Hello,

We sell action toys under our own brand and need a remote-controlled battle robot for next autumn. Two children each drive one across a table. The robot's upper body whirls round and its arms strike the opponent. We expect to sell 100,000 robots a year, for ages 8 and up, indoor use.

The robot must stand in our gift tray, which is 140 mm high, 140 mm wide and 80 mm deep. With cells it may weigh 210 g at most. In a fight its arms must not reach outside a 220 mm circle. We want at least 800 rpm at the upper body and 0.4 m/s across the table, and the player must be able to turn the robot.

Our existing handset sends infrared at 38 kHz, and the robot must obey it from any side. Our range runs on 4.5 V from AAA cells. Please plan for 1.8 W in play and one hour on a fresh set.

Children will grab the robot while it spins, and that mustn't harm it. A 40 N push anywhere on a fist mustn't break an arm. A robot knocked on its face should still scuttle about. It has to pass EN 71-1 and EN IEC 62115. Only the cells need to be changed by the family.

We can pay 5.50 euros ex works, without cells and handset. The maker is a plastic toy moulder. Its moulds only open and shut, with no side slides, and its line assembles by hand, with no time to adjust or fit parts.

Please send us a proposal.

Kind regards,
Product manager, action toys

The designer's answer:

**Reach against the tray**

The tray gives me 140 mm of width, but a fighter needs reach. Arms fixed outstretched, with fists about 96 mm from the centre, would be 192 mm wide and wouldn't pack. Powered shoulders would need motors or linkages on the spinning side. So the arms hang loose on hinges and the spin throws them out. A 7 g arm with its centre 70 mm out at 95 rad/s pulls with 0.007 × 0.07 × 95² = 4.4 N, against a weight of 0.07 N, so it flies almost level.

Loose arms have a drawback. Below about 70 rpm they hang, and their fists would catch the corners of the battery box behind the hips. Louvred wedges on the rear leg shell lift them over it, at a slope of 37° at most.

**One motor for chest and wheels**

A motor each for the chest and the two wheels would be the easiest to steer. My mass tally is 34 g of cells, 48 g of motor and drive, 48 g of legs and battery box, 11 g of boards, wires and screws, 30 g of chest and 14 g of arms: 185 g. Two more motors of size 130, at 17 g each, make 219 g, over the limit. Two motors, or smaller ones, would pass on mass, but the price speaks against more motors and drivers. I use one size 130 brushed motor.

It stands upright in the middle of the legs. Its 24-tooth pinion drives a 34-tooth gear on an upright shaft at each side, 14.5 mm out. All gears are module 0.5. At the top of the left shaft, a 10-tooth pinion turns a 48-tooth gear on the central spindle. The ratio is 34/24 × 48/10 = 6.8, so 6,200 rpm at the motor gives 912 rpm at the chest. At the foot of each shaft, a 10-tooth pinion turns a 26-tooth crown gear, and a second 10-tooth pinion turns 32 teeth on a 19 mm wheel. That is 11.8 to 1, or 526 rpm and 0.52 m/s.

Steering comes from reversing the motor. A ratchet then frees the right shaft, and a sprung back stop holds it. The left wheel runs backward, and the robot turns about its right foot.

Spinning up 0.00008 kg m² of chest and arms to 95 rad/s in one second takes 7.6 mN·m. The motor's rated 1.2 mN·m gives 1.2 × 6.8 × 0.8 = 6.5 mN·m at the waist if the wheels take nothing, and for that second the motor can give more than its rating. The legs feel the reaction, so the controller must ramp the motor over a second.

**When a child holds the chest**

Without a clutch, a held chest stalls the motor. I put four sloped face teeth between the left gear and its shaft. Running puts 1.2 × 34/24 = 1.7 mN·m on them, and a stall on three AAA cells 3.5 × 34/24 = 5.0. The slip point has to lie between. The spring gives 0.93 N as the teeth part. On 30° flanks with a friction of 0.2, that is 0.93 × tan 41.3° × 3.7 mm = 3.0 mN·m, and drag under the spring brings it to about 3.3. The waist then sees about 14 mN·m. The left wheel sits behind the same clutch, so it stops with the chest.

**A waist without wires**

Cells in the chest would need sliding contacts and put 34 g on the spindle. Everything electrical therefore stays with the legs. Three cells stand side by side at 11.6 mm pitch in a box on the back, which leans 8°. Their weight brings the robot back onto a skid at the foot of the battery cover, 28 mm behind the axle line.

The receiver has to see all round, so it goes to the top. A fixed tube, 30.4 mm across, rises from the hips into the chest, with a small board in a groove at its upper end. The hollow head turns round this board. The silver ABS holds no carbon black, and mustn't hold metal flakes either, so that infrared can pass. Four 0.8 mm wires run up the tube behind the wing of the bearing bridge, and two go to the motor. None crosses the waist.

The 3 mm spindle passes a notch in the board. It runs in the top of the gear case and, at 87 mm height, between the front leg shell and the bridge. The chest halves clamp a hub on its end. They clear the tube by 0.55 mm, so a hard knock lays the chest on the tube and spares the spindle, which is bolt steel. When someone pulls the head, the spindle's collar stops under the top of the gear case, and a bead on the tube then catches the chest.

**Arms that take a push**

Each ABS arm has a post that turns in a nylon link. A 40 N push from the front at the fist's hole, 40.6 mm from the pivot, bends the 8.6 mm root by 1.62 N·m. The section modulus is 62.4 mm³, so the stress is 26 MPa. At the fist's far end, 48 mm out, it is 31 MPa. A 7.8 mm root would reach 41 MPa there, about what ABS stands.

The link's stem has a 4.4 mm rib at its back. For the push at the hole, with the arm out, I estimate 38 MPa in the stem, and 44 MPa for the push at the fist's end. A 2.8 mm rib would give 57 and 66 MPa. The link's neck, where it enters the shoulder, sees about as much as the stem.

With the arm hanging, the push twists the link instead. At the fist's end that is 1.92 N·m on a stem of about 8.2 × 5 mm, so the shear is 1,920 / (0.235 × 8.2 × 5²) = 40 MPa, as hard on the nylon as a pull of 69 MPa. The neck is twisted too.

**Parts for moulds without slides**

At 100,000 a year, moulds pay for every plastic part. Legs, chest and gearbox are each split in the plane of the shafts. Their shaft bearings then become half-round seats on the parting face, and the moulds only open and shut. Shells are ABS with 1.35 mm walls. The gear case is acetal and serves as its own bearings. Gears are acetal or nylon, and each mesh pairs one with the other. Tyres are TPE, including a ring round the chest that reaches the table when the robot lies on its face with the chest turned forward.

Shafts are headed steel wire with a collar, so their gears are pressed up to a stop; the motor's pinion goes on flush with its shaft's end. Nobody measures. Plus contacts are stamped brass, nickel-plated, and the drive's springs are coiled stainless wire. Motor, switch, LED, receiver, screws, the cover's insert, wheel pins and spring contacts are bought.

**Building and opening it**

The gear case lies open and takes the motor, axles, side shafts and spindle one by one. The lid closes on two dowels with six screws. Wheels and gearbox go into the front leg shell. The rear shell arrives with battery box, boards and bridge, its wires are soldered, and four screws close the legs. Then come the chest tyre, the front chest half, the links, the rear half and the arms. The family opens only the battery cover, by one captive screw. Small ribs keep a reversed cell off the plus contact.

**Check against the brief**

- Tray, 140 × 140 × 80 mm: met. Height 122.8 mm; width about 122 mm with arms hanging and 127 mm with them straight down; depth about 69 mm.
- Mass, 210 g at most: met on estimate. I carry 145 g in the specification, close to the tally without cells; with cells it is about 185 g. To be weighed.
- Fighting circle: met, about 2 × 96 = 192 mm against 220 mm.
- Speeds: 912 rpm and 0.52 m/s by calculation, to be tested under load.
- Turning: to be tested. The control program isn't written, and a hard start would slew the legs.
- Supply: 4.5 V met. 1.8 W is 0.4 A, so an hour takes 0.4 Ah; power and running time to be tested.
- Infrared from any side: to be tested through the spinning head. With two robots in play, each must obey only its own handset, so I must ask the buyer whether the handsets send different codes.
- Grabbing the robot: to be tested. The slip point moves between about 2.6 and 4.1 mN·m as friction goes from 0.1 to 0.3, still inside the window. The right wheel has only the ratchet, which doesn't slip forward, so holding that wheel fast can stall the motor. The motor draws 0.4 A in play and 1 A in a stall, so the controller is to cut it off after three seconds above 0.6 A, until the drive signal ends. A stall then puts at most 4.5 × 1 × 3 = 13.5 J into the motor. A chest held that long may stop it too.
- 40 N on a fist: to be tested. At the fist's end the post's root has about a quarter of the ABS's strength in hand. The link's stem and neck reach about 44 MPa with the arm out, and damp nylon may take a set. With the arm hanging, the twist is as hard on the stem as 69 MPa, so a set is likely there. So the link must change before release: nylon with 30% glass is the first remedy, and isn't in the model yet. The twist in the neck is still to be worked out.
- Moving when face down: missed. The ring bears on the table only while the chest's front faces down. As the chest turns on, the shoulders and arms reach further out and lift the robot off it. A ring that bore all the way round would have to be wider than the arms, and the model has no other support. So I must ask the buyer: may the child stand a fallen robot up again instead? If not, a support that carries the robot clear of its turning arms, and still packs in the tray, has to be worked out.
- Changing the cells: met, behind one cover with one screw.
- EN 71-1 and EN IEC 62115: to be tested. The fists pass at 95 × 0.096 = 9.1 m/s, and what such a blow does to a child's hand or eye has to be assessed before release.
- The maker's limits: met by two-part moulds, and by collars and dowels that set the gears.
- Volume: not shown. For 100,000 a year, the moulds' cavities and the line's time per robot have to be worked out.
- Price: not costed; that has to be done against the 5.50 euros before release. The single motor, the slide-free moulds and the drive parts shared left and right serve it.

design.py (build123d, millimetres) builds the pieces and their assembly, and ends with product, the parts list, where each made piece names the folder of its shop programs. Its other words: bodies: what moves as one, the first standing still; joins: how the copies of a body hold; joints: a tree, each at 0 in the pose drawn; holds_by: the pair that keeps a setting, or hand, or load; stops: copies that meet at the end of a range; couples: gears, screws, belts and cables; followers: pushed along until they touch; rolls: how it runs on the floor; springs: their two ends; cables: drawn only; order: each copy with the way it comes from, and how far; show: about six seconds of the product at work; along: threaded on before the wire is fixed; yearly: how many are made in a year; spec: the ratings, loads, sizes and flows of such a product; drives: what moves each axis; tools: tool points with their payload. Part 1 of 3:

FILE: design.py
"""Spinning battle robot toy: one motor spins the chest, which throws the arms out, and drives two wheels in the feet."""
import math
from dataclasses import dataclass, replace
from functools import cache

from build123d import *


@dataclass(frozen=True)
class Plate:
    """A faceted armour plate, drawn from its outline (x, z) toward -y, the way its mould opens."""
    outline: list  # convex; it holds at the depth "base", where the plate starts
    face: object  # the depth of the front, or its side view as (z, depth) points
    bevel: object = 0
    lean: tuple = ((0, 0),)  # (x, slope): the front falls away sideways from x
    draft: object = 1.5  # one angle, or one for each side
    base: float = 0
    panels: tuple = ()  # outlines of shallow recesses in the front


def box(x0, x1, z0, z1):
    return [(x0, z0), (x1, z0), (x1, z1), (x0, z1)]


def whole(*half):
    """A symmetric outline from its +x half, listed upward."""
    return [*half, *((-x, z) for x, z in reversed(half))]


def ridge(slope, flat=0):
    """A front that is flat in the middle and falls away to both sides."""
    return ((flat, slope), (-flat, -slope), *(((0, 0),) if flat else ()))


# Moulding and screws
WALL = 1.35
RIB = 1.0
CORE_DRAFT = 0.75
PANEL_DEPTH = 0.35
BODY_SCREW_D, BODY_SCREW_L, BODY_HEAD_D, BODY_HEAD_H = 2.0, 8.0, 3.8, 1.66
SMALL_SCREW_D, SMALL_SCREW_L, SMALL_HEAD_D, SMALL_HEAD_H = 1.7, 4.75, 3.2, 1.41
BODY_PILOT, BODY_CLEAR, BODY_WELL, BODY_BOSS = 1.6, 2.4, 4.2, 4.0
SMALL_PILOT, SMALL_CLEAR, SMALL_BOSS = 1.35, 2.1, 3.6
WELL_FLOOR = 2.5
SPIGOT_H = 1.0  # each boss enters the other half and locates it

# Legs
TUBE_R, TUBE_TOP = 15.2, 96.0
BEAD_R, BEAD_Z, BEAD_H = 16.5, 73.9, 1.1  # a bead on the tube lies over the chest's bore, and takes a pull on the head
HIP_SCREW, ANKLE_SCREW = (20.5, 67.2), (18.4, 6.4)
LEG_DISC_D, ARM_DISC_D, DISC_H, DISC_RING = 10.8, 9.6, 3.0, 1.0
DIMPLE_D, DIMPLE_PITCH = 2.0, 5.0
THIGH_DISC, SHIN_DISC = (12.0, 12.8, 46.2), (14.3, 19.4, 23.1)  # x, depth of the seat, z
RING_ROOT = 2.2  # how far below its seat a disc's ring starts
TRUNK = Plate(whole((16, 10.4), (16, 60)), [(10.4, 3.5), (17.5, 10.4), (60, 10.4)])
BELT = Plate(whole((21, 53.2), (22.2, 55), (22.2, 64.8), (19.8, 67.3)), 13.4, (0, 0, 0, 0.6, 0, 0, 0, 1.2), ridge(0.8, 16.4))
BUCKLE = Plate(whole((13.6, 58), (13.6, 67.6)), 16.2, 0.9, panels=(box(4.9, 11.3, 60, 66), box(-11.3, -4.9, 60, 66)))
CROTCH = Plate(whole((4.5, 49.6), (4.5, 68.2)), [(49.6, 15), (53.7, 19.6), (61, 19), (68.2, 16.8)], (0.5, 0, 0.5, 0), panels=(whole((1.5, 61.2), (2.8, 66.6)),))
HIP = Plate([(14.2, 52.2), (23.2, 52.2), (25.4, 54), (25.4, 67.4), (23, 70.9), (18, 70.9), (14.2, 67)], 9.4, (1, 1.2, 2, 1.6, 1.2, 1.2, 0))
THIGH = Plate([(3.7, 34), (21.9, 34), (18.7, 57.4), (3.7, 57.4)], THIGH_DISC[1], (0, 2.6, 0, 1))
SHIN = Plate([(6.2, 12), (24.7, 12), (22, 40.2), (4, 39.6)], [(12, 17), (24, 18.6), (37.4, 19.6), (40.2, 17.4)], (0, 1.8, 0, 1.6), panels=([(7.8, 27.4), (19.8, 27.4), (19.2, 36.6), (7.2, 36.2)],))
CALF = Plate([(14.6, 13), (29, 13), (30.9, 24), (27.7, 39.2), (25.4, 42.5), (14.6, 42.5)], 10.2, (0, 0, 0.8, 1.2, 2, 0), ((23, 0.2),), panels=([(24.6, 25), (28.6, 25.8), (25.9, 38.4), (23.4, 38.6)],))
GUARD = Plate([(23.2, 4.6), (34, 4.6), (35.1, 8), (35.7, 21.2), (29.5, 24.6), (23.2, 21.2)], [(4.6, 10), (9.4, 12.6), (24.6, 12.6)], (0, 0, 0.4, 0.4, 0.4, 0), draft=(4, 1.5, 1.5, 1.5, 1.5, 1.5),
              panels=([(25.2, 10.2), (33.8, 10.2), (34.3, 20.4), (29.5, 23.1), (25.2, 20.6)],))
WHEEL_FIN = Plate(box(32.1, 33.9, 2, 6.4), [(2, 3), (4.6, 7), (6.4, 8)], (0, 0.4, 0, 0))
SOLE_Z, SOLE_L = 1.0, 21.0  # the sole meets the floor after a nod of 3.5 degrees, before the weight passes over the wheels
FOOT = Plate([(2.7, SOLE_Z), (28.4, SOLE_Z), (29.6, 6), (29.6, 11.4), (24.6, 17), (6, 17), (2.7, 11.5)], [(SOLE_Z, SOLE_L), (4.4, 30.6), (7.8, 30.6), (10.6, 26), (17, 13)], (0, 0.8, 1, 1, 0, 1, 0.8),
             ((8, 0.22),), (CORE_DRAFT, 4, 4, 2, 2, 6, 9.5), panels=(box(14, 22, 4.9, 9.6),))
INSTEP = Plate([(11.3, 5), (24.6, 5), (24.6, 17.6), (8.4, 17.6)], [(8, 26.6), (12.6, 26.6), (17.6, 20)], (0, 0.7, 0, 0.7), ((12, 0.18),), panels=([(12.4, 13.2), (22.6, 13.2), (22.8, 18), (10.4, 18)],))
THIGH_SIDE = Plate(box(16, 23.5, 38.5, 48.9), 5, (0, 0.8, 0.8, 0))
LEG_FRONT_TRIM = [
    Plate([(3.8, 38), (6.7, 38), (6.7, 48.2), (3.8, 48.2)], [(39.4, 18), (48.2, 12.9)], (0, 0, 0, 0.8), base=9.6),  # inner cheek of the thigh
    Plate([(18.4, 38), (21.7, 38), (20.7, 49.8), (18.4, 49.8)], [(39.8, 17.8), (49.8, 11.6)], (0, 1, 0, 0), base=0),  # outer cheek
    THIGH_SIDE,
    Plate([(2.6, 21.4), (7, 21.4), (6, 43), (3.6, 43), (1.3, 41.4)], [(21.4, 11), (23.4, 13.4), (40.4, 13.4), (43, 11)], (0, 0, 0, 0, 0.5), base=9.6),  # inner calf plate
    *(Plate(box(0.9 + 0.33 * k, 3, 37.6 - 4.8 * k, 39.2 - 4.8 * k), 12, 0.3, base=9.6) for k in range(4)),  # its studs
    Plate([(3, 52.2), (10, 52.8), (8.4, 58.6), (3, 58.6)], [(52.2, 14.2), (58.6, 16)], (0, 0.4, 0, 0), ((4, 0.25),), base=11.8),  # groin plate
    Plate(box(8, 15.6, 55.4, 58.4), 14.3, 0.5, base=12.4),  # ledge under the buckle
    Plate(box(12.5, 16.8, 59.8, 66.2), 14.6, 0.5, base=12.4),  # belt block
    Plate(box(-1, 4.2, 44.9, 50.5), 11, base=9.6),  # step between the thighs
]
CALF_STUDS = [Plate(box(26.6 + 0.62 * k, 28.7 + 0.62 * k, 35.4 - 2.9 * k, 37.2 - 2.9 * k), 4, 0.3) for k in range(5)]
REAR_HIP = replace(HIP, face=[(52.2, 9), (63, 21), (70.9, 22)], bevel=(1, 1.4, 0.8, 0.5, 0.4, 0.4, 0), draft=0.75)
# The louvred hip wedges stand beside the battery box, and lift a hanging fist over its corners at a slope of 37 degrees at most
HIP_WEDGE = Plate([(17.4, 52.2), (23.2, 52.2), (25.4, 54), (25.4, 63.6), (17.4, 63.6)], [(52.2, 27), (56, 34), (63.6, 35)], lean=((0, 0), (20, 2.8)), draft=0.75,
                  panels=tuple(box(20.8, 26, z, z + 1.1) for z in (57, 59.1, 61.2)))
REAR_CALF = replace(CALF, panels=())
REAR_BELT = replace(BELT, face=12, bevel=0)
REAR_THIGH = replace(THIGH, face=9.5)
REAR_SHIN = replace(SHIN, face=12.5, panels=())
REAR_GUARD = replace(GUARD, face=[(4.6, 10.4), (9, 12.2), (24.6, 12.2)], bevel=(0, 1.6, 0.4, 0.4, 0.4, 0), panels=())
HEEL = replace(FOOT, face=[(2, 12.5), (5, 14.5), (9.6, 14.5), (17, 11)], lean=((0, 0), (22, 0.45), (8, -0.8)), bevel=0, draft=(4.5, 4, 4, 2, 2, 2, 2), panels=())
LEG_REAR_TRIM = [
    THIGH_SIDE,
    Plate([(18.4, 38), (21.7, 38), (20.7, 49.8), (18.4, 49.8)], 8.5, (0, 1, 0, 0)),  # outer cheek
    Plate([(24.6, 25.2), (29, 26), (26.4, 38.6), (23.2, 39)], 11, 0.3, ((23, 0.2),), base=8),  # calf plate
    *(Plate(box(23, 23.9, z, z + 1), 3.8) for z in (43.8, 46.2)),  # ribs on the thigh's side
    Plate(box(8.6, 15, 5.6, 8.6), 15.3, 0.5, base=13.6),  # heel pad
]

# Chest
CHEST_BOTTOM, SHELF_Z = 71.7, 98.2
TYRE_R, TYRE_ROOT_R, TYRE_BORE_R, TYRE_Z0, TYRE_Z1, TREADS, TREAD_W = 26.2, 25.2, 22.0, 77.7, 89.7, 30, 3.0
TYRE_COLLAR_R, TYRE_COLLAR_H, TYRE_LUG_W, TYRE_LUG_H = 20.6, 2.0, 3.0, 1.6
HORN_SCREW, RING_SCREW = (17.6, 112.6), (20.2, 74.6)
WAIST_RING = [(19.4, 72.1), (22.8, 76)]
TORSO = [(0, CHEST_BOTTOM - 2.6), (2, CHEST_BOTTOM - 2.6), (TUBE_R, CHEST_BOTTOM - 0.06), (17, CHEST_BOTTOM), *WAIST_RING, (22.8, 89.9), (23.4, 90), (23.4, 91.4), (18.6, 97.7), (9, SHELF_Z + 0.4), (0, SHELF_Z + 0.4)]
CHEST_BORE_R = TUBE_R + 0.55  # at the waist and under the chin; it runs clear, and only a knock lays the chest on the tube there, and spares the spindle
TORSO_ROOM = [(0, 68), (CHEST_BORE_R, 68), (CHEST_BORE_R, 73.2), (18.4, 73.6), (21, 77.2), (23.6, 77.45), (TYRE_R + 0.4, 80), (TYRE_R + 0.4, 88), (24.2, 89.9), (TYRE_COLLAR_R + 0.2, 90.2),
              (TYRE_COLLAR_R + 0.2, 92.3), (20.2, 93), (CHEST_BORE_R, 93.2), (CHEST_BORE_R, 94.3), (19.2, 94.45), (17.6, 96.5), (9, 97.1), (0, 97.1)]
HELMET_R, HELMET_TOP = 10.3, 119.6
FRAME = Plate([(19, 76.2), (23.2, 76.2), (28.9, 80.4), (30.1, 89.3), (26.6, 92.2), (19, 92.2)], 10.4, (0, 0.6, 0, 0.6, 0.6, 0), ((0, 0), (26.6, 1.6)))
PIVOT_X, PIVOT_Z, LINK_TILT, LINK_SEAT = 47.6, 98.6, 12.0, 17.0  # LINK_SEAT: from the pivot to the shoulder's face
SHOULDER_Z0, SHOULDER_Z1 = 93.6, 109.4
seat_x = lambda z: PIVOT_X - LINK_SEAT / math.cos(math.radians(LINK_TILT)) + (z - PIVOT_Z) * math.tan(math.radians(LINK_TILT))
SHOULDER = Plate([(18, SHOULDER_Z0), (seat_x(SHOULDER_Z0), SHOULDER_Z0), (seat_x(SHOULDER_Z1), SHOULDER_Z1), (30.8, 112.2), (18, 112.6)], [(93.6, 5), (97, 8.8), (106, 9.2), (109.6, 7.2), (112.6, 3.4)], (0, 0.6, 0.6, 0, 0))
SHOULDER_PAD = Plate(box(24.4, 29.6, 106.8, 109.8), [(106.8, 9.5), (109.8, 7.9)], 0.4, base=6)
SHOULDER_WALL = 2.0  # the shoulder's face, in which the link bears
PAULDRON_X0, PAULDRON_X1, PAULDRON_Z0, PAULDRON_TOP = 12.5, 23.0, 91.2, 116.0
PAULDRON_ARC, REAR_PAULDRON_ARC = (14.8, 15.1), (12.6, 14.0)  # depth, radius
PAULDRON_PANELS = [[(14.6, 105.4), (21, 104.2), (20.9, 109.4), (14.7, 109.4)], box(14.7, 20.9, 110.4, 116.5)]
BREAST = Plate([(12.6, 90), (23.4, 90), (23, 102.4), (12.8, 104.4)], [(90, 20), (92, 21.4), (100.6, 21), (104.4, 18)], (0, 0.7, 0, 0.7), ((13.3, 0.33),),
               panels=tuple(box(x, x + 1, 94.1, 105) for x in (15.9, 17.9, 19.9)))
HORN = Plate([(15.4, 112.4), (19.9, 112.4), (19.7, 119.3), (19, 120.2), (16.2, 120.2), (15.6, 119.3)], [(114, 7), (120.2, 3)], 0.3, panels=(box(16.6, 18.6, 115.6, 119),))
CREST = Plate(whole((2.6, 107.6), (3.7, 109.6), (3.1, 121.8), (2.2, 122.8)), [(107.6, 14.4), (109.6, 16.2), (111, 16.2), (117.2, 13.2), (121.4, 8), (122.8, 3.6)], (0.4, 0, 0, 0, 0, 0, 0.4, 0),
              panels=(box(-1.5, 1.5, 111.4, 116.2),))
BROW = Plate(whole((10.9, 107.4), (10.9, 113.4), (9.8, 114.4)), [(107.4, 13.8), (112.8, 13.2), (114.4, 11.6)], (0.6, 0, 0, 0, 0.6, 0), ridge(0.24), panels=(box(5.1, 9, 109.2, 112.5), box(-9, -5.1, 109.2, 112.5)))
FACE = Plate(whole((10.6, 93), (10.6, 111.6)), 12.6, (0.8, 0, 0.8, 0), ridge(0.2))
MASK = Plate(whole((7.2, 94), (7.2, 102.4), (3, 104.2)), 15.4, 0, ridge(0.3), panels=tuple(box(x - 0.5, x + 0.5, 98.8, 101.8) for x in (-5.5, -3.6, 3.6, 5.5)))
COLLAR_POST = Plate(box(9.8, 13.8, 95, 104.9), [(97.4, 16.6), (104.6, 14.6)], 0.3)
COLLAR_ROOM, BORE_RELIEF = Plate(box(8.4, 14.8, 94.4, 102), 12), Plate(box(11, 15, 92.6, 95), 8.6)
CHEST_FRONT_TRIM = [
    Plate(box(2.8, 8.9, 104.1, 107.8), 13.1, 0.2, ((0, 0.2),), base=10),  # eye
    Plate(box(6.4, 10.4, 96, 103.4), 13.2, base=10),  # jaw
    Plate(box(6.9, 9, 96, 103.2), [(97.5, 15.2), (103.2, 14)], 0.3, base=12.6),  # cheek
    Plate(box(9.5, 13.4, 91.4, 96.8), [(91.4, 21.4), (95.4, 20.2), (96.8, 18)], 0.4, ((9.5, 0.3),), base=12),  # post under the collar
    SHOULDER_PAD,
]
CHEST_FRONT_MIDDLE = [
    Plate(box(-1.8, 1.8, 103, 108.2), 14.6, 0.3, base=11.6),  # nose
    Plate(box(-2.6, 2.6, 97.6, 103.2), 16.4, 0.4, base=14),  # mouth
    Plate(whole((4.6, 95.9), (5.8, 97.8)), 20.8, 0.4, ridge(0.15), base=14),  # chin
]
CHIN_SLOTS, CHIN_SLOT_W, CHIN_SLOT_Z = (-2.6, 0, 2.6), 1.1, (93.9, 95.7)
RING_PANEL, REAR_RING_PANEL = [(2.5, 73), (10.3, 73), (12.1, 75.6), (1.6, 75.6)], box(-7.4, 7.4, 73, 75.6)
REAR_CREST = replace(CREST, face=[(107.6, 9), (116, 8), (122.8, 4)], panels=(box(-1.6, 1.6, 117, 121.2),))
REAR_HORN = replace(HORN, face=[(114, 6), (120.2, 3)], panels=())
BACK_VENT = Plate(box(14.6, 20.6, 99.6, 109.6), [(99.6, 14.4), (109.6, 12.6)], 0.5, base=9.6, panels=tuple(box(15.8, 19.4, z, z + 1) for z in (101, 103, 105, 107)))
PORT_Z, PORT_D, PORT_BORE, PORT_DEPTH = 107.6, 8.2, 6.0, 13.0
PORT_FLOOR, PORT_SLOTS = 10.4, [box(-1.6, 1.6, 108.4, 109.8), box(-2.1, -0.5, 106, 107.4), box(0.5, 2.1, 106, 107.4)]
HORN_WELL_D, HORN_WELL_DEPTH, RING_BOSS_D, RING_BOSS_DEPTH = 7.0, 11.0, 5.9, 8.4

# Shoulder links and arms; an arm's origin is its pivot, in the plane of its open back
BARREL_R, BARREL_L, BARREL_BACK = 8.3, 8.2, 7.6
EYE_D, EYE_CUP, EYE_CUP_DEPTH, EYE_PLAY = 11.8, 7.4, 2.6, 0.3
STEM_W, STEM_BACK, STEM_RIB = 6.4, 2.8, 4.4
NECK_W, NECK_T, NECK_L, NECK_RIB, NECK_DRAFT = 9.0, 8.0, 10.5, 2.0, 3.5  # it bears in two walls of the chest
FLANGE_W, FLANGE_T, FLANGE_DEPTH = 11.4, 1.8, 5.0
POST_D, POST_ROOT_D, POST_JOURNAL, POST_FLOOR = 5.6, 8.6, 2.3, 2.8  # sized for a blow of 40 N on the fist
ARM_FACE = 13.0
ARM_BACK = 9.4  # the arms lie so far back that they balance the face and the breast about the spindle
ARM_SCREW_L, ARM_HEAD_D = 6.0, 7.0
RIGHT_ARM_IN, LEFT_ARM_IN = 13.0, 7.5
ARM_DISC_PITCH, ARM_DIMPLE_ANGLE = 12.0, 45.0
UPPER_ARM = Plate([(-6.3, -24), (8.6, -24), (8, -1), (-6, -1)], ARM_FACE, (0, 0, 0, 0.6))
ARM_HORN = Plate([(7, -19), (11.4, -19), (8.6, 4.4), (7.4, 5.7), (5.3, 5.7)], [(-19, 14.1), (-2, 14.1), (5.7, 12.6)], (0, 1.4, 0.6, 0.4, 0.3))
FOREARM = Plate([(-5.8, -33), (10, -33), (10, -17.8), (-6.3, -17.8)], 14.6, 0.5, panels=(box(-4.7, 8.5, -29.4, -19.2),))
ARM_WING = Plate([(5, -30), (14.4, -30), (15.7, -21), (10.2, -8), (6.6, -8)], 13.8, (0.5, 0.8, 0.8, 0, 0), ((0, 0), (9, 0.3)))
ARM_PAD = Plate([(-7.9, -29.2), (0, -33.4), (0, -9.2), (-8.2, -13), (-9, -20)], 10.4, (0.6, 0, 0.8, 1, 1))
WRIST_GUARD = Plate([(3, -45.4), (8.8, -43.9), (13, -34.6), (13.8, -31), (3, -28)], 12.4, (0.5, 0.6, 0.5, 0, 0), ((7, 0.3),), panels=([(8.2, -41), (11.6, -40), (13, -35.4), (8.4, -35)],))
ARM_SHOULDER = Plate(box(3, 6.8, -2, 5), ARM_FACE - 0.2)
ARM_STUDS = [Plate(box(8, 10.9 + 0.25 * k, -2.8 - 3 * k, -0.6 - 3 * k), 8, 0.3) for k in range(3)]
FIST = [(-7.8, -48), (0.4, -48), (6.9, -45.6), (6.9, -29), (-10, -30.6), (-11.4, -35), (-9.8, -44)]
HAND = [(-7, -44.8), (6.2, -44.2), (6.2, -31), (-8.2, -31)]
THUMB = [(-10.2, -37.6), (-1.7, -37.4), (-1.8, -30.8), (-10.4, -31.4)]
FIST_HOLE, FIST_HOLE_D = (-1.7, -40.6), 4.0
ARM_SLOT, ARM_SLOT_L, ARM_SLOT_W = (11.4, -22.2), 8.6, 2.4
ARM_RIBS = [((-5.4, -11.6), (9.2, -10.6)), ((0.6, -6.4), (1.4, -17)), ((1.4, -17), (3.4, -21)), ((3.4, -21), (2.8, -35)), ((-7.6, -19.6), (3.2, -26.4)), ((3.2, -26.4), (9.6, -25)),
            ((-5, -30.6), (2.8, -35)), ((2.8, -35), (11.6, -35)), ((2.8, -35), FIST_HOLE), (FIST_HOLE, (2.6, -46.4))]
ARM_RIB_SET_BACK = 1.5
ARM_PASSAGES = [Plate(box(5, 8.8, -28.5, -12), 11.2), Plate(box(-4, 4.6, -34, -27), 12.4)]  # they join the plates' rooms

# Battery box, cover and main board; the box leans back, and its origin is the lower edge of its floor
BOX_Y, BOX_Z, BOX_TILT = 15.3, 10.8, 8.0
BOX_W, BOX_L, BOX_DEPTH, BOX_WALL = 37.2, 53.0, 12.4, 1.4
CELL_D, CELL_L, CELL_PITCH = 10.3, 44.3, 11.6  # IEC LR03
HOOD_W, HOOD_L, COVER_SCREW_Z = 15.0, 59.4, 56.0
COVER_T, COVER_EDGE, COVER_TAB_W = 1.6, 0.8, 11.4
COVER_NECK_D, COVER_NECK_L, COVER_HOLE_D = 1.5, 4.8, 1.7  # the screw is driven through the cover once, and its thread then keeps it there
INSERT_D, INSERT_L = 3.0, 3.0  # brass thread for the cover's screw
INSERT_GUIDE, LUG_BORE, LUG_MOUTH = 2.4, 2.2, 3.3  # the insert is pressed in from inside, so that the screw draws it onto a shoulder
STANDOFF, BOARD_T = 3.4, 1.2
CONTACT_T, CONTACT_W, CONTACT_H, CONTACT_FOOT, CONTACT_BEND, CONTACT_CORNER, CONTACT_HOLE_D = 0.3, 5.0, 15.2, 4.0, 0.3, 1.0, 1.5
CELL_SPRING_D, CELL_SPRING_TIP_D, CELL_SPRING_WIRE, CELL_SPRING_FREE = 4.6, 3.2, 0.4, 7.0
PLATE_Z, PLATE_W, PLATE_H, TAB_W, TAB_HOLE_D = 49.6, 6.6, 9.2, 1.2, 1.4  # the spring contacts' plates and solder tabs
BOARD_SCREWS = [(s * 13, z) for z in (18.8, 33) for s in (1, -1)]
BOX_SCREW_X, BOX_SCREW_ZS = 14.8, (11.5, 42.6)
BOX_WELL_D, BOX_WELL_BORE = 6.4, 4.4
BOX_LIP_H, DIVIDER_H, POLE_GUARD = 1.6, 7.4, 0.8
CRADLE, CRADLE_L = 1.6, 42.5  # flat flanks for the bay's round cradles
BOARD_W, BOARD_L, BOARD_TONGUE_W, BOARD_TOP, BOARD_HOLE_D, WIRE_HOLE_D, BOARD_CORNER = 32.0, 51.3, 11.6, 57.7, 2.2, 0.9, 0.6
MOTOR_PADS = [(4.5, 9.6), (-4.5, 9.6)]
HEAD_PADS = [(-7.4 + 2.2 * k, 41.4) for k in range(4)]
PEG_W, PEG_L, PEG_T = 4.4, 3.0, 2.0
TAIL_W, TAIL_FRONT, TAIL_TIP_W = 23.0, 8.0, 2.0
SWITCH_X, SWITCH_Z = 13.7, 25.7  # its knob stands out of the left side, below the fists, where a finger reaches it
SWITCH_W, SWITCH_T, SWITCH_L, KNOB, KNOB_L, KNOB_TRAVEL = 9.0, 3.3, 3.6, 2.0, 6.0, 2.0
SWITCH_PINS = [(SWITCH_X + x, SWITCH_Z + z) for x in (1, -1) for z in (-2.5, 0, 2.5)]
CELL_MARK, POLE_MARK_D, POLE_MARK_ZS, MARK_DEPTH = (5.6, 10.0, 33.0), 3.6, (5.6, 36.6), 0.2  # on the bay's floor: width, from, to
COVER_BANDS, COVER_BAND_Z, COVER_BAND_PITCH, CHEVRON_W, CHEVRON_H = 6, 18.6, 4.2, 9.0, 3.0
DIAMOND_PITCH, DIAMOND, COVER_MARK, COVER_DIMPLE, COVER_RELIEF = 3.2, 1.8, (20.0, 5.2, 7.2), (16.2, 3.0), 0.35
FIELD_W, FIELD_Z0, FIELD_Z1, GROOVE_W = 33.6, 4.6, 51.4, 0.45  # the lattice on the cover

# Drive
MODULE, PRESSURE_ANGLE, BACKLASH, PINION_SHIFT = 0.5, 20.0, 0.14, 0.3
MOTOR_TEETH, SIDE_TEETH, PINION_TEETH, SPINDLE_TEETH, CROWN_TEETH, WHEEL_TEETH = 24, 34, 10, 48, 26, 32
SHAFT_D, SPINDLE_D, SHAFT_CHAMFER, PLAY, PRESS = 2.0, 3.0, 0.3, 0.2, 0.09
COLLAR_D, SPINDLE_COLLAR_D, COLLAR_H, BORE_FLOOR = 2.8, 4.8, 0.8, 1.0  # each gear is pressed up to a collar of its shaft, or to the floor of its bore
MOTOR_Z, MOTOR_W, MOTOR_T, MOTOR_L, MOTOR_SHAFT_L = 49.0, 20.1, 15.1, 25.0, 9.4  # size 130
MOTOR_BOSS_D, MOTOR_BOSS_H, MOTOR_CAP_D, MOTOR_CAP_H = 6.15, 1.7, 10.0, 2.3  # its front and rear bearings
MOTOR_TAG_X, MOTOR_TAG_Z = 4.5, 26.5
SIDE_X = MODULE * (MOTOR_TEETH + SIDE_TEETH) / 2
WHEEL_R, WHEEL_X, WHEEL_L, WHEEL_GEAR_W, RIM_R, WHEEL_RIBS = 9.5, 24.2, 7.6, 3.2, 7.0, 36
AXLE_Z = WHEEL_R + MODULE * (WHEEL_TEETH + PINION_TEETH) / 2
GEAR_W, HUB_D, SIDE_GEAR_Z, SIDE_HUB_L, SPINDLE_GEAR_Z, SPINDLE_HUB_D = 2.2, 4.4, 56.0, 5.0, 61.7, 6.0
CLUTCH_R, CLUTCH_BORE_R, CLUTCH_TEETH, CLUTCH_H, DOG_T = 4.0, 2.0, 4, 0.6, 1.7
SLIP_FLANK, SLIP_TIP = 30.0, 0.4
SLIP_ROOT = SLIP_TIP + CLUTCH_H / math.tan(math.radians(SLIP_FLANK))
SLIP_TOOTH = [(-SLIP_ROOT, 0), (SLIP_ROOT, 0), (SLIP_TIP, CLUTCH_H), (-SLIP_TIP, CLUTCH_H)]
RATCHET_TOOTH = [(-1, 0), (1.4, 0), (-0.5, CLUTCH_H), (-0.95, CLUTCH_H)]
STOP_TOOTH = [(-1.3, 0), (1.1, 0), (1.1, 0.5), (0.6, 0.5)]
STOP_W, STOP_L, STOP_T, STOP_SLOT_W, STOP_LIFT = 7.8, 15.0, 0.9, 3.1, 0.8
STRAP_W, STRAP_L, STRAP_T, RATCHET_HUB_D = 3.4, 10.4, 0.7, 3.6
STOP_WIRE, STOP_FREE, STOP_COILS = 0.2, 3.4, 5
DROP_PINION_Z, DROP_PINION_W, JOURNAL_D, JOURNAL_L = 24.8, 3.6, 4.0, 4.4
CROWN_L, CROWN_R0, CROWN_R1 = 8.2, 6.4, 7.5
AXLE_X0, AXLE_X1, AXLE_PINION_X = 8.6, 26.8, 21.1
MOTOR_PINION_W, MOTOR_PINION_L, DOG_L = 3.6, 6.4, 5.9
SIDE_SHAFT_TOP, STEP_Z, PIVOT_D = 65.5, 24.4, 3.2  # a drop pinion stands on a step of the case, on a pivot of its own
SPINDLE_Z0, SPINDLE_HUB_Z, SPINDLE_COLLAR_Z = 60.1, 60.5, 63.3
SPRING_D, SLIP_WIRE, SLIP_FREE, RATCHET_WIRE, RATCHET_FREE, SPRING_COILS = 3.2, 0.3, 24.0, 0.2, 24.0, 20
WHEEL_PIN_X, WHEEL_PIN_L = 21.7, 12.0  # ISO 2338
HUB_Z, HUB_H, HUB_BODY_D, HUB_W, HUB_SQUARE_L, HUB_COUNTERBORE = 102.2, 14.0, 7.2, 5.0, 2.2, 5.0  # the spindle's hub in the head
HUB_RIB, HUB_RIB_W, HUB_GRIP = 1.4, 9.6, 0.02  # the two V-seats in each chest half that clamp it
CASE_DEPTH, CASE_ROOM, WING_DEPTH, WING_ROOM, CASE_TOP, CASE_CEILING = 8.8, 7.7, 9.2, 8.0, 65.6, 64.35
CASE_NECK_DEPTH, CASE_NECK_ROOM = 6.0, 4.8
DOWEL_D, DOWEL_L, DOWEL_PLAY, FOOT_DOWEL, NECK_DOWEL = 1.6, 1.8, 0.06, (6.8, 14.9), (-10.6, 67.3)  # the lid sits on the first by a hole, on the second by a slot
CASE_BLOCKS = [(box(-11.4, 11.4, 22.6, 50.3), CASE_DEPTH), (box(-9, 9, 17.7, 24), CASE_DEPTH), (box(-9.6, 9.6, 49, 60), CASE_DEPTH), (box(-17.4, 17.4, 58.9, CASE_TOP), CASE_DEPTH),
               (box(-9, 9, 64.4, 74), CASE_NECK_DEPTH), *((box(x - 2, x + 2, z - 2, z + 2), DOWEL_L + 1.4) for x, z in (FOOT_DOWEL, NECK_DOWEL))]
CASE_POCKETS = [(box(-10.2, 10.2, 23.85, 49.15), CASE_ROOM), (box(-11, 11, 23.85, 28.75), CASE_ROOM), (box(-8.4, 8.4, 17, 22.6), CASE_ROOM), (box(-12, 12, 50.3, 59.1), CASE_ROOM), (box(-19, 19, 61.1, CASE_CEILING), CASE_ROOM),
                (box(-10.4, 10.4, 61.15, 64.3), 12.8), (box(-7.8, 7.8, CASE_TOP, 72.8), CASE_NECK_ROOM)]
WING, WING_POCKET, DOG_POCKET = box(8.5, 20.9, 10.9, 31.5), box(10.2, 18.8, 12, 28.75), box(10.1, 19, 58, 62)
WIRE_GUARD = Plate(box(-5.5, 5.5, 60, 65.4), 13.9, draft=(CORE_DRAFT, 5, CORE_DRAFT, 5), base=CASE_ROOM)  # between the spindle gear and the head's wires
SHAFT_STEP, TAG_SLOT = box(13.6, 15.4, 22.8, STEP_Z), box(-6, 6, MOTOR_TAG_Z - 1.2, MOTOR_TAG_Z + 1.2)
LID_SCREWS = [(6.3, 19.9), (-6.3, 19.9), (7.4, 52.4), (-7.4, 52.4)]
NECK_SCREWS = [(4.9, 69.2), (-4.9, 69.2)]  # they hold the halves together over the upper bearings
LID_TIES = [box(4.9, 8.6, 18.8, 22.9), box(5.9, 8.9, 49.4, 52.4)]  # from the first four bosses to the motor's end walls
CASE_SCREWS = [(18.8, 33.4), (-18.8, 33.4), (12, 9), (-12, 9)]  # their bosses stand 0.1 off the wings, and set the wheels' mesh
EAR_T, EAR_D = 1.2, 4.4

# Bridge and head board, in the neck tube
BRIDGE_Z, BRIDGE_SCREW_X, BRIDGE_SEAT, BRIDGE_W = 87.0, 6.6, 3.8, 4.0
HEAD_BOARD_Z, HEAD_BOARD_T, HEAD_BOARD_R = 93.6, 1.0, 13.5  # a groove just under the tube's top keeps the board
NOTCH_R, NOTCH_MOUTH, KEY_W, KEY_L = 2.0, 8.4, 2.0, 1.8
LED_AT, RECEIVER_AT, LEAD_PITCH = (5.4, 0.0), (-5.2, 0.0), 2.54
HEAD_BOARD_PADS = [(-6.6 + 2.2 * k, 8.2) for k in range(4)]

# Sizes that follow from these
BOX_PLACE = Pos(0, BOX_Y, BOX_Z) * Rot(-BOX_TILT, 0, 0)
CELL_Y = BOX_WALL + CELL_D / 2 + 0.05
CELL_TOP = BOX_WALL + CONTACT_T + CELL_L
CELL_XS = (-CELL_PITCH, 0, CELL_PITCH)
CELL_SPRING_L, TAB_Z = PLATE_Z - CELL_TOP, PLATE_Z + CONTACT_T / 2
BOX_SCREWS = [(s * BOX_SCREW_X, z) for z in BOX_SCREW_ZS for s in (1, -1)]
INSERT_Y = BOX_DEPTH + COVER_T - COVER_NECK_L
POST_ROOT, POST_TOP = ARM_FACE - POST_FLOOR, EYE_CUP_DEPTH - PLAY  # depths in the arm
EYE_FRONT = POST_ROOT - ARM_BACK - 0.15
SIDE_SHAFT_Z0, SPINDLE_TOP = STEP_Z + BORE_FLOOR, HUB_Z + HUB_H - BORE_FLOOR
TUBE_MOUTH_R = HEAD_BOARD_R - 1.1
BOARD_END = BOX_WALL + CONTACT_T + 0.4
SPRING_Z = DROP_PINION_Z + DROP_PINION_W + JOURNAL_L
SPRING_L = SIDE_GEAR_Z - SIDE_HUB_L - SPRING_Z
STOP_Z = SIDE_GEAR_Z + GEAR_W + DOG_T
STOP_SPRING_Z = STOP_Z + STOP_T + STRAP_T
STOP_SPRING_L = CASE_CEILING - STOP_SPRING_Z
RATCHET_DOG_L = DOG_T + STOP_T - PLAY
RUN = 0.15  # play of a shaft in a moulded bearing


# Shapes that the shells are built from

def dot(a, b):
    return a[0] * b[0] + a[1] * b[1] + a[2] * b[2]


def facet(normal, point):
    size = math.sqrt(dot(normal, normal))
    return tuple(v / size for v in normal), dot(normal, point) / size


def faceted(facets):
    """The convex solid that lies behind all facets."""
    faces = []
    for normal, distance in facets:
        frame = Plane(Vector(normal) * distance, z_dir=normal)
        corners = [tuple(frame.origin + frame.x_dir * u + frame.y_dir * v) for u, v in box(-400, 400, -400, 400)]
        for other, limit in facets:
            heights = [dot(other, p) - limit for p in corners]
            kept = []
            for p, q, a, b in zip(corners, corners[1:] + corners[:1], heights, heights[1:] + heights[:1]):
                if a <= 1e-7:
                    kept.append(p)
                if min(a, b) < -1e-7 and max(a, b) > 1e-7:
                    kept.append(tuple(u + (v - u) * a / (a - b) for u, v in zip(p, q)))
            corners = kept
        if len(corners) > 2:
            faces.append(Face(Wire.make_polygon(corners)))
    return Solid(Shell(faces)).fix()


def sides(outline, draft, base):
    drafts = draft if isinstance(draft, tuple) else [draft] * len(outline)
    return [facet((b[1] - a[1], -math.dist(a, b) * math.tan(math.radians(angle)), a[0] - b[0]), (a[0], -base, a[1])) for a, b, angle in zip(outline, outline[1:] + outline[:1], drafts)]


def fronts(plate):
    view = plate.face if isinstance(plate.face, list) else [(0, plate.face), (1, plate.face)]
    return [facet((slope, -1, (d0 - d1) / (z1 - z0)), (x, -d0, z0)) for (z0, d0), (z1, d1) in zip(view, view[1:]) for x, slope in plate.lean]


def pad(plate, wall=0.0):
    """The plate as a solid; with a wall, the room inside it."""
    walls, front = sides(plate.outline, plate.draft, plate.base), fronts(plate)
    bevels = plate.bevel if isinstance(plate.bevel, tuple) else [plate.bevel] * len(walls)
    facets = walls + front
    for (side, a), size in zip(walls, bevels):
        for face, b in front if size else ():
            normal = tuple(u + v for u, v in zip(side, face))
            length = math.sqrt(dot(normal, normal))
            facets.append((tuple(v / length for v in normal), (a + b - size * math.sqrt(1 - dot(side, face) ** 2)) / length))
    solid = faceted([(normal, distance - wall) for normal, distance in facets] + [((0, 1, 0), -plate.base + bool(wall))])
    for outline in () if wall else plate.panels:
        solid -= well(outline, 0, draft=0) - faceted(sides(box(-60, 60, -60, 130), 0, 0) + [(normal, distance - PANEL_DEPTH) for normal, distance in front] + [((0, 1, 0), 1)])
    return solid


def well(outline, floor, mouth=40.0, draft=1.0):
    """A pocket that opens toward -y from a floor at that depth, or with that side view."""
    base = min(d for _, d in floor) if isinstance(floor, list) else floor
    floors = [(tuple(-v for v in normal), -distance) for normal, distance in fronts(Plate(outline, floor))]
    return faceted(sides(outline, -draft, base) + floors + [((0, -1, 0), mouth)])


def post(at, d, start, end, draft=CORE_DRAFT):
    """A round post or hole between two depths, d across at the start; it narrows by the draft."""
    way = math.copysign(1, end - start)
    frame = Plane((at[0], -start, at[1]), x_dir=(1, 0, 0), z_dir=(0, -way, 0))
    if not draft:
        return Solid.make_cylinder(d / 2, abs(end - start), frame)
    return Solid.make_cone(d / 2, d / 2 - abs(end - start) * math.tan(math.radians(draft)), abs(end - start), frame)


def rod(d, start, end):
    return Solid.make_cylinder(d / 2, math.dist(start, end), Plane(start, z_dir=Vector(end) - Vector(start)))


def rib(a, b, start, end, thick=RIB):
    """A rib along a line, from its top at the depth start to its root at the depth end."""
    across = Vector(b[1] - a[1], a[0] - b[0]).normalized() * thick / 2
    outline = [(p[0] + s * across.X, p[1] + s * across.Y) for p, s in ((a, -1), (a, 1), (b, 1), (b, -1))]
    return well(outline, start, end, 0.6)


def cushion(outline, corner, base, depth, edge, wall=0.0):
    """A drafted pad with round corners and a round front edge; with a wall, the room inside it."""
    with BuildPart() as part:
        with BuildSketch(Plane.XZ.offset(base)) as sketch:
            Polygon(*outline, align=None)
            if wall:
                offset(amount=-wall, kind=Kind.INTERSECTION)
            fillet(sketch.vertices(), corner - wall)
        extrude(amount=depth - base - wall, taper=1.5)
        fillet(part.faces().sort_by(Axis.Y)[0].edges(), edge - wall)
    return part.part


def turned(profile):
    """A solid of revolution about z from (r, z) points."""
    return Solid.revolve(Face(Wire.make_polygon([(r, 0, z) for r, z in profile])), 360, Axis.Z)


def pair(shapes):
    """The shapes on the +x side, and their mirror images."""
    return [s for shape in shapes for s in (shape, shape.mirror(Plane.YZ))]


def behind(shape):
    """A rear half is drawn like a front half, and mirrored."""
    return shape.mirror(Plane.XZ)


FRONT_HALF = Solid.make_box(200, 100, 300, Plane((-100, -100, -100)))


# Legs

def box_point(y, z):
    """Depth and height of a point of the battery box."""
    p = (BOX_PLACE * Pos(0, y, z)).position
    return p.Y, p.Z


def collar(width, z0, z1):
    """The rear shell's collar, on whose sloping rim the battery box sits."""
    (d0, low), (d1, high) = box_point(0, z0), box_point(0, z1)
    rise = lambda depth, angle: depth * math.tan(math.radians(angle))
    outline = box(-width / 2 - rise(d0, 1), width / 2 + rise(d0, 1), low - rise(d0, 1.5), high + rise(d1, BOX_TILT + 0.5))
    return Plate(outline, [(low, d0), (high, d1)], draft=(1.5, 1, BOX_TILT + 0.5, 1))


def box_berth(wall=0.0):
    """The room that the battery box takes between the hip wedges; with a wall, that and the wall round it."""
    half = BOX_W / 2 + 0.2 + wall
    return well(box(-half, half, 30, 70), [box_point(-0.1 - wall, z)[::-1] for z in (0, BOX_L)], draft=CORE_DRAFT)


def box_well(at, d, floor):
    """A round well in the collar, whose floor lies square to the battery box."""
    depth, z = box_point(floor, at[1])
    return post((at[0], z - 0.2), d, depth - 1, depth + 8, -CORE_DRAFT) & well(box(-20, 20, 0, 80), [box_point(floor, k)[::-1] for k in (0, BOX_L)])


COLLAR, HOOD = collar(BOX_W, 0, BOX_L), collar(HOOD_W, BOX_L - 12, HOOD_L)
LEG_FRONT = dict(middle=[TRUNK, BELT, BUCKLE, CROTCH], side=[HIP, THIGH, SHIN, CALF, GUARD, FOOT, INSTEP])
LEG_REAR = dict(middle=[REAR_BELT], side=[REAR_HIP, REAR_THIGH, REAR_SHIN, REAR_CALF, REAR_GUARD, HEEL])


def plates(middle, side, wall=0.0):
    return [pad(plate, wall) for plate in middle] + pair([pad(plate, wall) for plate in side])


def neck_tube():
    bead = [(TUBE_R, BEAD_Z - 0.1), (BEAD_R, BEAD_Z), (BEAD_R, BEAD_Z + BEAD_H - 0.3), (TUBE_R, BEAD_Z + BEAD_H)]
    return turned([(0, 62), (TUBE_R - 3, 62), (TUBE_R, 63.6), *bead, (TUBE_R, TUBE_TOP - 0.2), (TUBE_R - 3, TUBE_TOP), (2, TUBE_TOP + 1.8), (0, TUBE_TOP + 1.8)]) & FRONT_HALF


def disc_ring(at, depth, d, root):
    return post(at, d + 2 * DISC_RING + 0.6, root, depth + DISC_H - 0.4, math.degrees(math.atan(0.3 / (depth + DISC_H - 0.4 - root))))


def disc_seat(at, depth, d):
    return post(at, d + PLAY, depth, depth + DISC_H + 1, 0)


@cache
def leg_front_skin():
    with BuildPart() as skin:
        add(plates(**LEG_FRONT) + [neck_tube()])
        add(pair([pad(plate) for plate in LEG_FRONT_TRIM + CALF_STUDS + [WHEEL_FIN]]))
        add(pair([disc_ring((x, z), depth, LEG_DISC_D, depth - RING_ROOT) for x, depth, z in (THIGH_DISC, SHIN_DISC)]))
        add(pair([disc_seat((x, z), depth, LEG_DISC_D) for x, depth, z in (THIGH_DISC, SHIN_DISC)]), mode=Mode.SUBTRACT)
    return skin.part


@cache
def leg_rear_skin():
    with BuildPart() as skin:
        add(plates(**LEG_REAR) + [pad(COLLAR), pad(HOOD), neck_tube()])
        add(pair([pad(plate) for plate in LEG_REAR_TRIM + CALF_STUDS + [WHEEL_FIN]] + [pad(HIP_WEDGE) - box_berth()]))
        add(pair([post(at, BODY_WELL, WELL_FLOOR, 24, -0.5) for at in (HIP_SCREW, ANKLE_SCREW)]), mode=Mode.SUBTRACT)
        add([box_well(at, BOX_WELL_BORE, -STANDOFF) for at in BOX_SCREWS], mode=Mode.SUBTRACT)
        (d0, z0), (d1, z1) = (box_point(-STANDOFF + (SWITCH_T - KNOB) / 2 - 0.3, SWITCH_Z + s * ((KNOB + KNOB_TRAVEL) / 2 + 0.3)) for s in (-1, 1))
        add(well(box(BOX_W / 2 - 2, BOX_W / 2 + 1, z0 - 0.4, z1), [(z0, d0), (z1, d1)], draft=3.5), mode=Mode.SUBTRACT)  # for the switch's knob
    return skin.part


def boss(at, d, *ties, start=0.0):
    """A screw boss that grows from its top to the shell's wall, with ribs toward side walls."""
    return [post(at, d, start, 32, -0.5)] + [rib(at, (at[0] + x, at[1] + z), start, 32, 0.6 * d) for x, z in ties]


def body_pilot(at):
    return post(at, BODY_PILOT + 0.05, -SPIGOT_H, BODY_SCREW_L - WELL_FLOOR + 0.7, 0.5)


def small_pilot(at, top, way=1):
    return post(at, SMALL_PILOT + 0.05, top, top + way * (SMALL_SCREW_L - EAR_T + 0.6), 0.5)


def screw_seat(at):
    """In a rear half: the socket for the other half's spigot, and the hole for the screw."""
    return [post(at, BODY_BOSS + PLAY, 0, SPIGOT_H, 2), post(at, BODY_CLEAR, 0, WELL_FLOOR + 0.1, 0)]


def spigots(*places):
    return pair([post(at, BODY_BOSS, 0, -SPIGOT_H, 5) for at in places])


def leg_room(parts):
    """What both leg shells hold: the plates' rooms, the tube with the head board's groove, and the wheel arches."""
    bore, ledge, top = TUBE_R - WALL, TUBE_MOUTH_R, HEAD_BOARD_Z + HEAD_BOARD_T
    tube = turned([(0, 62), (bore - 2, 62), (bore, 64.6), (bore, HEAD_BOARD_Z - 2), (ledge, HEAD_BOARD_Z - 1.2), (ledge, HEAD_BOARD_Z - 0.13), (bore - 0.15, HEAD_BOARD_Z - 0.03),
                   (bore - 0.15, top + PLAY), (ledge, top + PLAY + 0.1), (ledge, TUBE_TOP + 2), (0, TUBE_TOP + 2)])
    x0, x1 = WHEEL_X - PLAY, WHEEL_X + WHEEL_L + PLAY
    arch = rod(2 * WHEEL_R + 1.2, (x0 - 1, 0, WHEEL_R), (x1 + 1, 0, WHEEL_R)) & pad(Plate(box(x0 - 0.1, x1 + 0.1, -2, 22), 12, draft=CORE_DRAFT))
    with BuildPart() as room:
        add(plates(**parts, wall=WALL) + [tube] + pair([arch, pad(THIGH_SIDE, WALL)]))
        add(pair([well(box(WHEEL_PIN_X + 0.6, x0 - 0.1, WHEEL_R - 2.4, WHEEL_R + 2.4), 0, 32, 0.6), well(box(x1 + 0.1, x1 + 3, WHEEL_R - 6, WHEEL_R + 2.4), 0, 14, 0.6)]), mode=Mode.SUBTRACT)
    return room.part


def wheel_pin_seats():
    return pair([rod(SHAFT_D + 0.1, (WHEEL_PIN_X - PLAY, 0, WHEEL_R), (WHEEL_PIN_X + WHEEL_PIN_L + PLAY, 0, WHEEL_R))])


def make_leg_front_shell():
    with BuildPart() as room:
        add(leg_room(LEG_FRONT))
        add(pair(boss(HIP_SCREW, BODY_BOSS, (0, 4)) + boss(ANKLE_SCREW, BODY_BOSS, (0, -4.8), (4.4, 1.6))), mode=Mode.SUBTRACT)
        add(pair(boss(CASE_SCREWS[0], SMALL_BOSS, (3.4, 0), start=EAR_T) + boss(CASE_SCREWS[2], SMALL_BOSS, start=EAR_T)), mode=Mode.SUBTRACT)
        add(well(box(-3, 3, BRIDGE_Z - 0.8, BRIDGE_Z + 0.8), 0, 16, 0.6), mode=Mode.SUBTRACT)  # front half of the spindle's bearing
    with BuildPart() as part:
        add(leg_front_skin())
        add(room.part, mode=Mode.SUBTRACT)
        add(spigots(HIP_SCREW, ANKLE_SCREW))
        add(pair([body_pilot(HIP_SCREW), body_pilot(ANKLE_SCREW)]) + [small_pilot(at, EAR_T) for at in CASE_SCREWS], mode=Mode.SUBTRACT)
        add(wheel_pin_seats() + [rod(SPINDLE_D + RUN, (0, 0, BRIDGE_Z - 3), (0, 0, BRIDGE_Z + 3))], mode=Mode.SUBTRACT)
    return part.part

def make_leg_rear_shell():
    bridge_screws = [(s * BRIDGE_SCREW_X, BRIDGE_Z) for s in (1, -1)]
    with BuildPart() as room:
        add([leg_room(LEG_REAR), pad(replace(COLLAR, face=30), WALL), pad(replace(HOOD, face=30), WALL)])
        add(pair([(pad(HIP_WEDGE, WALL) - box_berth(WALL)) & pad(Plate(box(0, 30, 40, 70), 26))]))
        add(pair([s for at, tie in ((HIP_SCREW, (4.6, 0)), (ANKLE_SCREW, (4.4, 1.4))) for s in boss(at, BODY_WELL + 2.2, tie)]), mode=Mode.SUBTRACT)
        add([box_well(at, BOX_WELL_D, -STANDOFF - EAR_T) for at in BOX_SCREWS], mode=Mode.SUBTRACT)
        add([s for at in bridge_screws for s in boss(at, SMALL_BOSS, start=BRIDGE_SEAT)], mode=Mode.SUBTRACT)
        add(well(box(-KEY_W / 2, KEY_W / 2, HEAD_BOARD_Z - 0.5, HEAD_BOARD_Z + 1.5), TUBE_MOUTH_R), mode=Mode.SUBTRACT)  # key for the head board
    with BuildPart() as part:
        add(leg_rear_skin())
        add(room.part, mode=Mode.SUBTRACT)
        add(pair(screw_seat(HIP_SCREW) + screw_seat(ANKLE_SCREW)) + [small_pilot(at, BRIDGE_SEAT) for at in bridge_screws] + wheel_pin_seats(), mode=Mode.SUBTRACT)
        seats = [(x, *box_point(-STANDOFF - EAR_T / 2, z)) for x, z in BOX_SCREWS]
        add([post((x, z), SMALL_CLEAR + 0.1, depth - 1.5, depth + 1.5, 0) for x, depth, z in seats], mode=Mode.SUBTRACT)
        mirror(about=Plane.XZ, mode=Mode.REPLACE)
    return part.part


# Chest

def helmet(wall=0.0):
    r, centre = HELMET_R - wall, HELMET_TOP - HELMET_R
    with BuildPart() as part:
        with BuildSketch(Plane.YZ):
            with BuildLine():
                CenterArc((0, centre), r, 0, 90)
                Polyline((0, centre + r), (0, SHELF_Z - 3), (r, SHELF_Z - 3), (r, centre))
            make_face()
        revolve(axis=Axis.Z)
    return part.part


def pauldron(arc, wall=0.0):
    """The arched shoulder block; with a wall, the room inside it."""
    depth, radius = arc
    y = radius - depth
    z = PAULDRON_TOP - math.sqrt(radius ** 2 - y ** 2)
    with BuildPart() as part:
        with BuildSketch(Plane.YZ):
            with BuildLine():
                arch = CenterArc((y, z), radius - wall, 80, 100)
                Polyline(arch @ 1, (wall - depth, PAULDRON_Z0 - 1), (8, PAULDRON_Z0 - 1), arch @ 0)
            make_face()
        extrude(amount=30)
        add(pad(Plate(box(PAULDRON_X0, PAULDRON_X1, PAULDRON_Z0, PAULDRON_TOP + 3), 30), wall), mode=Mode.INTERSECT)
        if not wall:
            fillet(part.edges().filter_by(lambda e: e.bounding_box().size.X < 1 and e.center().Y < -0.5 and e.center().Z > PAULDRON_Z0 + 2), 1.0)
    return part.part


CHEST_FRONT = dict(middle=[CREST, BROW, FACE, MASK], side=[BREAST])
CHEST_REAR = dict(middle=[REAR_CREST], side=[])


def ring_panel(outline):
    (r0, z0), (r1, z1) = WAIST_RING
    sunk = Solid.make_cone(r0 - PANEL_DEPTH, r1 - PANEL_DEPTH, z1 - z0, Plane.XY.offset(z0))
    return well(outline, 12, draft=0) - sunk


@cache
def chest_front_skin():
    with BuildPart() as skin:
        add([turned(TORSO) & FRONT_HALF, helmet() & FRONT_HALF])
        add(pair([ring_panel(RING_PANEL)]), mode=Mode.SUBTRACT)
        panels = [well(outline, 5, draft=0) - pauldron(PAULDRON_ARC, PANEL_DEPTH) for outline in PAULDRON_PANELS]
        add(plates(**CHEST_FRONT) + pair([pad(SHOULDER), pad(FRAME), pauldron(PAULDRON_ARC) - panels, post(RING_SCREW, RING_BOSS_D, 0, RING_BOSS_DEPTH, 2)]))
        add(pair([pad(plate) for plate in [HORN, COLLAR_POST] + CHEST_FRONT_TRIM]) + [pad(plate) for plate in CHEST_FRONT_MIDDLE])
        add([well(box(x - CHIN_SLOT_W / 2, x + CHIN_SLOT_W / 2, *CHIN_SLOT_Z), 17) for x in CHIN_SLOTS], mode=Mode.SUBTRACT)
    return skin.part


@cache
def chest_rear_skin():
    with BuildPart() as skin:
        add([turned(TORSO) & FRONT_HALF, helmet() & FRONT_HALF])
        add(ring_panel(REAR_RING_PANEL), mode=Mode.SUBTRACT)
        add(plates(**CHEST_REAR) + pair([pad(SHOULDER), pad(SHOULDER_PAD), pad(FRAME), pauldron(REAR_PAULDRON_ARC), pad(REAR_HORN), pad(BACK_VENT)]))
        add(pair([post(HORN_SCREW, HORN_WELL_D, 0, HORN_WELL_DEPTH, 1), post(RING_SCREW, RING_BOSS_D, 0, WELL_FLOOR)]) + [post((0, PORT_Z), PORT_D, 8, PORT_DEPTH, 2)])
        add(pair([post(at, BODY_WELL, WELL_FLOOR, 20, -CORE_DRAFT) for at in (HORN_SCREW, RING_SCREW)]) + [post((0, PORT_Z), PORT_BORE, PORT_FLOOR, 20, -1)], mode=Mode.SUBTRACT)
        add([well(outline, 7.5) for outline in PORT_SLOTS], mode=Mode.SUBTRACT)
    return skin.part


def link_place(side):
    return Pos(side * PIVOT_X, 0, PIVOT_Z) * Rot(0, LINK_TILT if side > 0 else 180 - LINK_TILT, 0)


def chest_room(parts, arc):
    """What both chest shells hold: the tyre's groove, the links' notches in two walls, and the ribs for the spindle's hub."""
    shoulder = pad(SHOULDER, WALL) & pad(Plate(box(PAULDRON_X1, 40, 80, 120), 20, draft=CORE_DRAFT))
    shoulder &= link_place(1) * pad(Plate(box(-40, -LINK_SEAT - SHOULDER_WALL, -20, 20), 20))
    neck = link_place(1) * pad(Plate(box(-LINK_SEAT - NECK_L - 3, -LINK_SEAT + 1, -NECK_W / 2 - 0.1, NECK_W / 2 + 0.1), NECK_T / 2 + 0.05, draft=NECK_DRAFT))
    lug = pad(Plate(box(TYRE_COLLAR_R - 2, TYRE_COLLAR_R + 2.1, TYRE_Z1 - 1, TYRE_Z1 + TYRE_LUG_H + 0.2), TYRE_LUG_W / 2 + 0.1))
    ribs = (HUB_Z + HUB_SQUARE_L - HUB_RIB - 0.05, HUB_Z + HUB_H - HUB_SQUARE_L + 0.05)
    with BuildPart() as room:
        add([turned(TORSO_ROOM), helmet(WALL)] + plates(**parts, wall=WALL) + pair([pauldron(arc, WALL), shoulder, neck, lug, pad(BORE_RELIEF)]))
        add([well(box(-HUB_RIB_W / 2, HUB_RIB_W / 2, z, z + HUB_RIB), 0, 20, 0.5) for z in ribs], mode=Mode.SUBTRACT)
    return room.part


def hub_seat():
    """A V in each rib: the chest's screws draw them onto the hub's two squares, which centres the chest and holds it upright."""
    with BuildPart() as seat:
        with BuildSketch(Plane.XY.offset(HUB_Z)):
            Rectangle(HUB_W - 2 * HUB_GRIP, HUB_W - 2 * HUB_GRIP, rotation=45)
        extrude(amount=HUB_H)
    return seat.part


def make_chest_front_shell():
    with BuildPart() as room:
        add([chest_room(CHEST_FRONT, PAULDRON_ARC)] + pair([pad(COLLAR_ROOM)]))
        add(pair(boss(HORN_SCREW, BODY_BOSS, (0, 3)) + [post(RING_SCREW, BODY_BOSS, 0, 14, -0.5)]), mode=Mode.SUBTRACT)
    with BuildPart() as part:
        add(chest_front_skin())
        add(room.part, mode=Mode.SUBTRACT)
        add(spigots(HORN_SCREW, RING_SCREW))
        add(pair([body_pilot(HORN_SCREW), body_pilot(RING_SCREW)]) + [hub_seat()], mode=Mode.SUBTRACT)
    return part.part


def make_chest_rear_shell():
    with BuildPart() as room:
        add(chest_room(CHEST_REAR, REAR_PAULDRON_ARC))
        add(pair([post(HORN_SCREW, BODY_WELL + 2, 0, 14, -CORE_DRAFT), rib((PAULDRON_X0, HORN_SCREW[1] + 1), (PAULDRON_X1, HORN_SCREW[1] + 1), 0, 14, 3.4),
                  post(RING_SCREW, RING_BOSS_D - 0.1, 0, 16, -CORE_DRAFT)]), mode=Mode.SUBTRACT)
    with BuildPart() as part:
        add(chest_rear_skin())
        add(room.part, mode=Mode.SUBTRACT)
        add(pair(screw_seat(HORN_SCREW) + screw_seat(RING_SCREW)) + [hub_seat()], mode=Mode.SUBTRACT)
        mirror(about=Plane.XZ, mode=Mode.REPLACE)
    return part.part


def make_chest_tyre():
    """A ring with 30 treads; its collar and two lugs lie inside the chest."""
    middle, collar_top = (TYRE_Z0 + TYRE_Z1) / 2, TYRE_Z1 + TYRE_COLLAR_H
    with BuildPart() as part:
        with BuildSketch(Plane.XZ):
            Polygon((TYRE_BORE_R, TYRE_Z0), (23.4, TYRE_Z0), (TYRE_ROOT_R - 0.05, 80.8), (TYRE_ROOT_R, middle), (TYRE_ROOT_R - 0.05, 85.8), (23.8, TYRE_Z1), (TYRE_COLLAR_R, TYRE_Z1), (TYRE_COLLAR_R, collar_top),
                    (TYRE_COLLAR_R - 1.6, collar_top), (TYRE_COLLAR_R - 1.6, TYRE_Z1 - 1.8), (TYRE_BORE_R - 0.3, TYRE_Z1 - 1.8), align=None)
        revolve(axis=Axis.Z)
        with BuildPart(mode=Mode.PRIVATE) as tread:
            with BuildSketch(Plane.XZ):
                Polygon((22.6, TYRE_Z0 + 0.2), (23.4, TYRE_Z0 + 0.2), (TYRE_R - 0.1, 80.2), (TYRE_R, middle), (TYRE_R - 0.1, 87.6), (23.7, TYRE_Z1 - 0.2), (22.6, TYRE_Z1 - 0.2), align=None)
            extrude(amount=TREAD_W, both=True)
            with BuildSketch(Plane.XY.offset(TYRE_Z0)):
                Polygon((22, -TREAD_W / 2 - 0.7), (TYRE_R + 0.1, -TREAD_W / 2), (TYRE_R + 0.1, TREAD_W / 2), (22, TREAD_W / 2 + 0.7), align=None)
            extrude(amount=TYRE_Z1 - TYRE_Z0, mode=Mode.INTERSECT)
        with PolarLocations(0, TREADS):
            add(tread.part)
        with BuildSketch(Plane.XY.offset(TYRE_Z0)):
            with PolarLocations(TYRE_BORE_R + 2.4, TREADS, 180 / TREADS):
                Rectangle(3, 1)
        extrude(amount=1.2, mode=Mode.SUBTRACT)
        with BuildSketch(Plane.XY.offset(TYRE_Z1)):
            with PolarLocations(TYRE_COLLAR_R + 0.6, 2):
                Rectangle(2.4, TYRE_LUG_W)
        extrude(amount=TYRE_LUG_H)
    return part.part
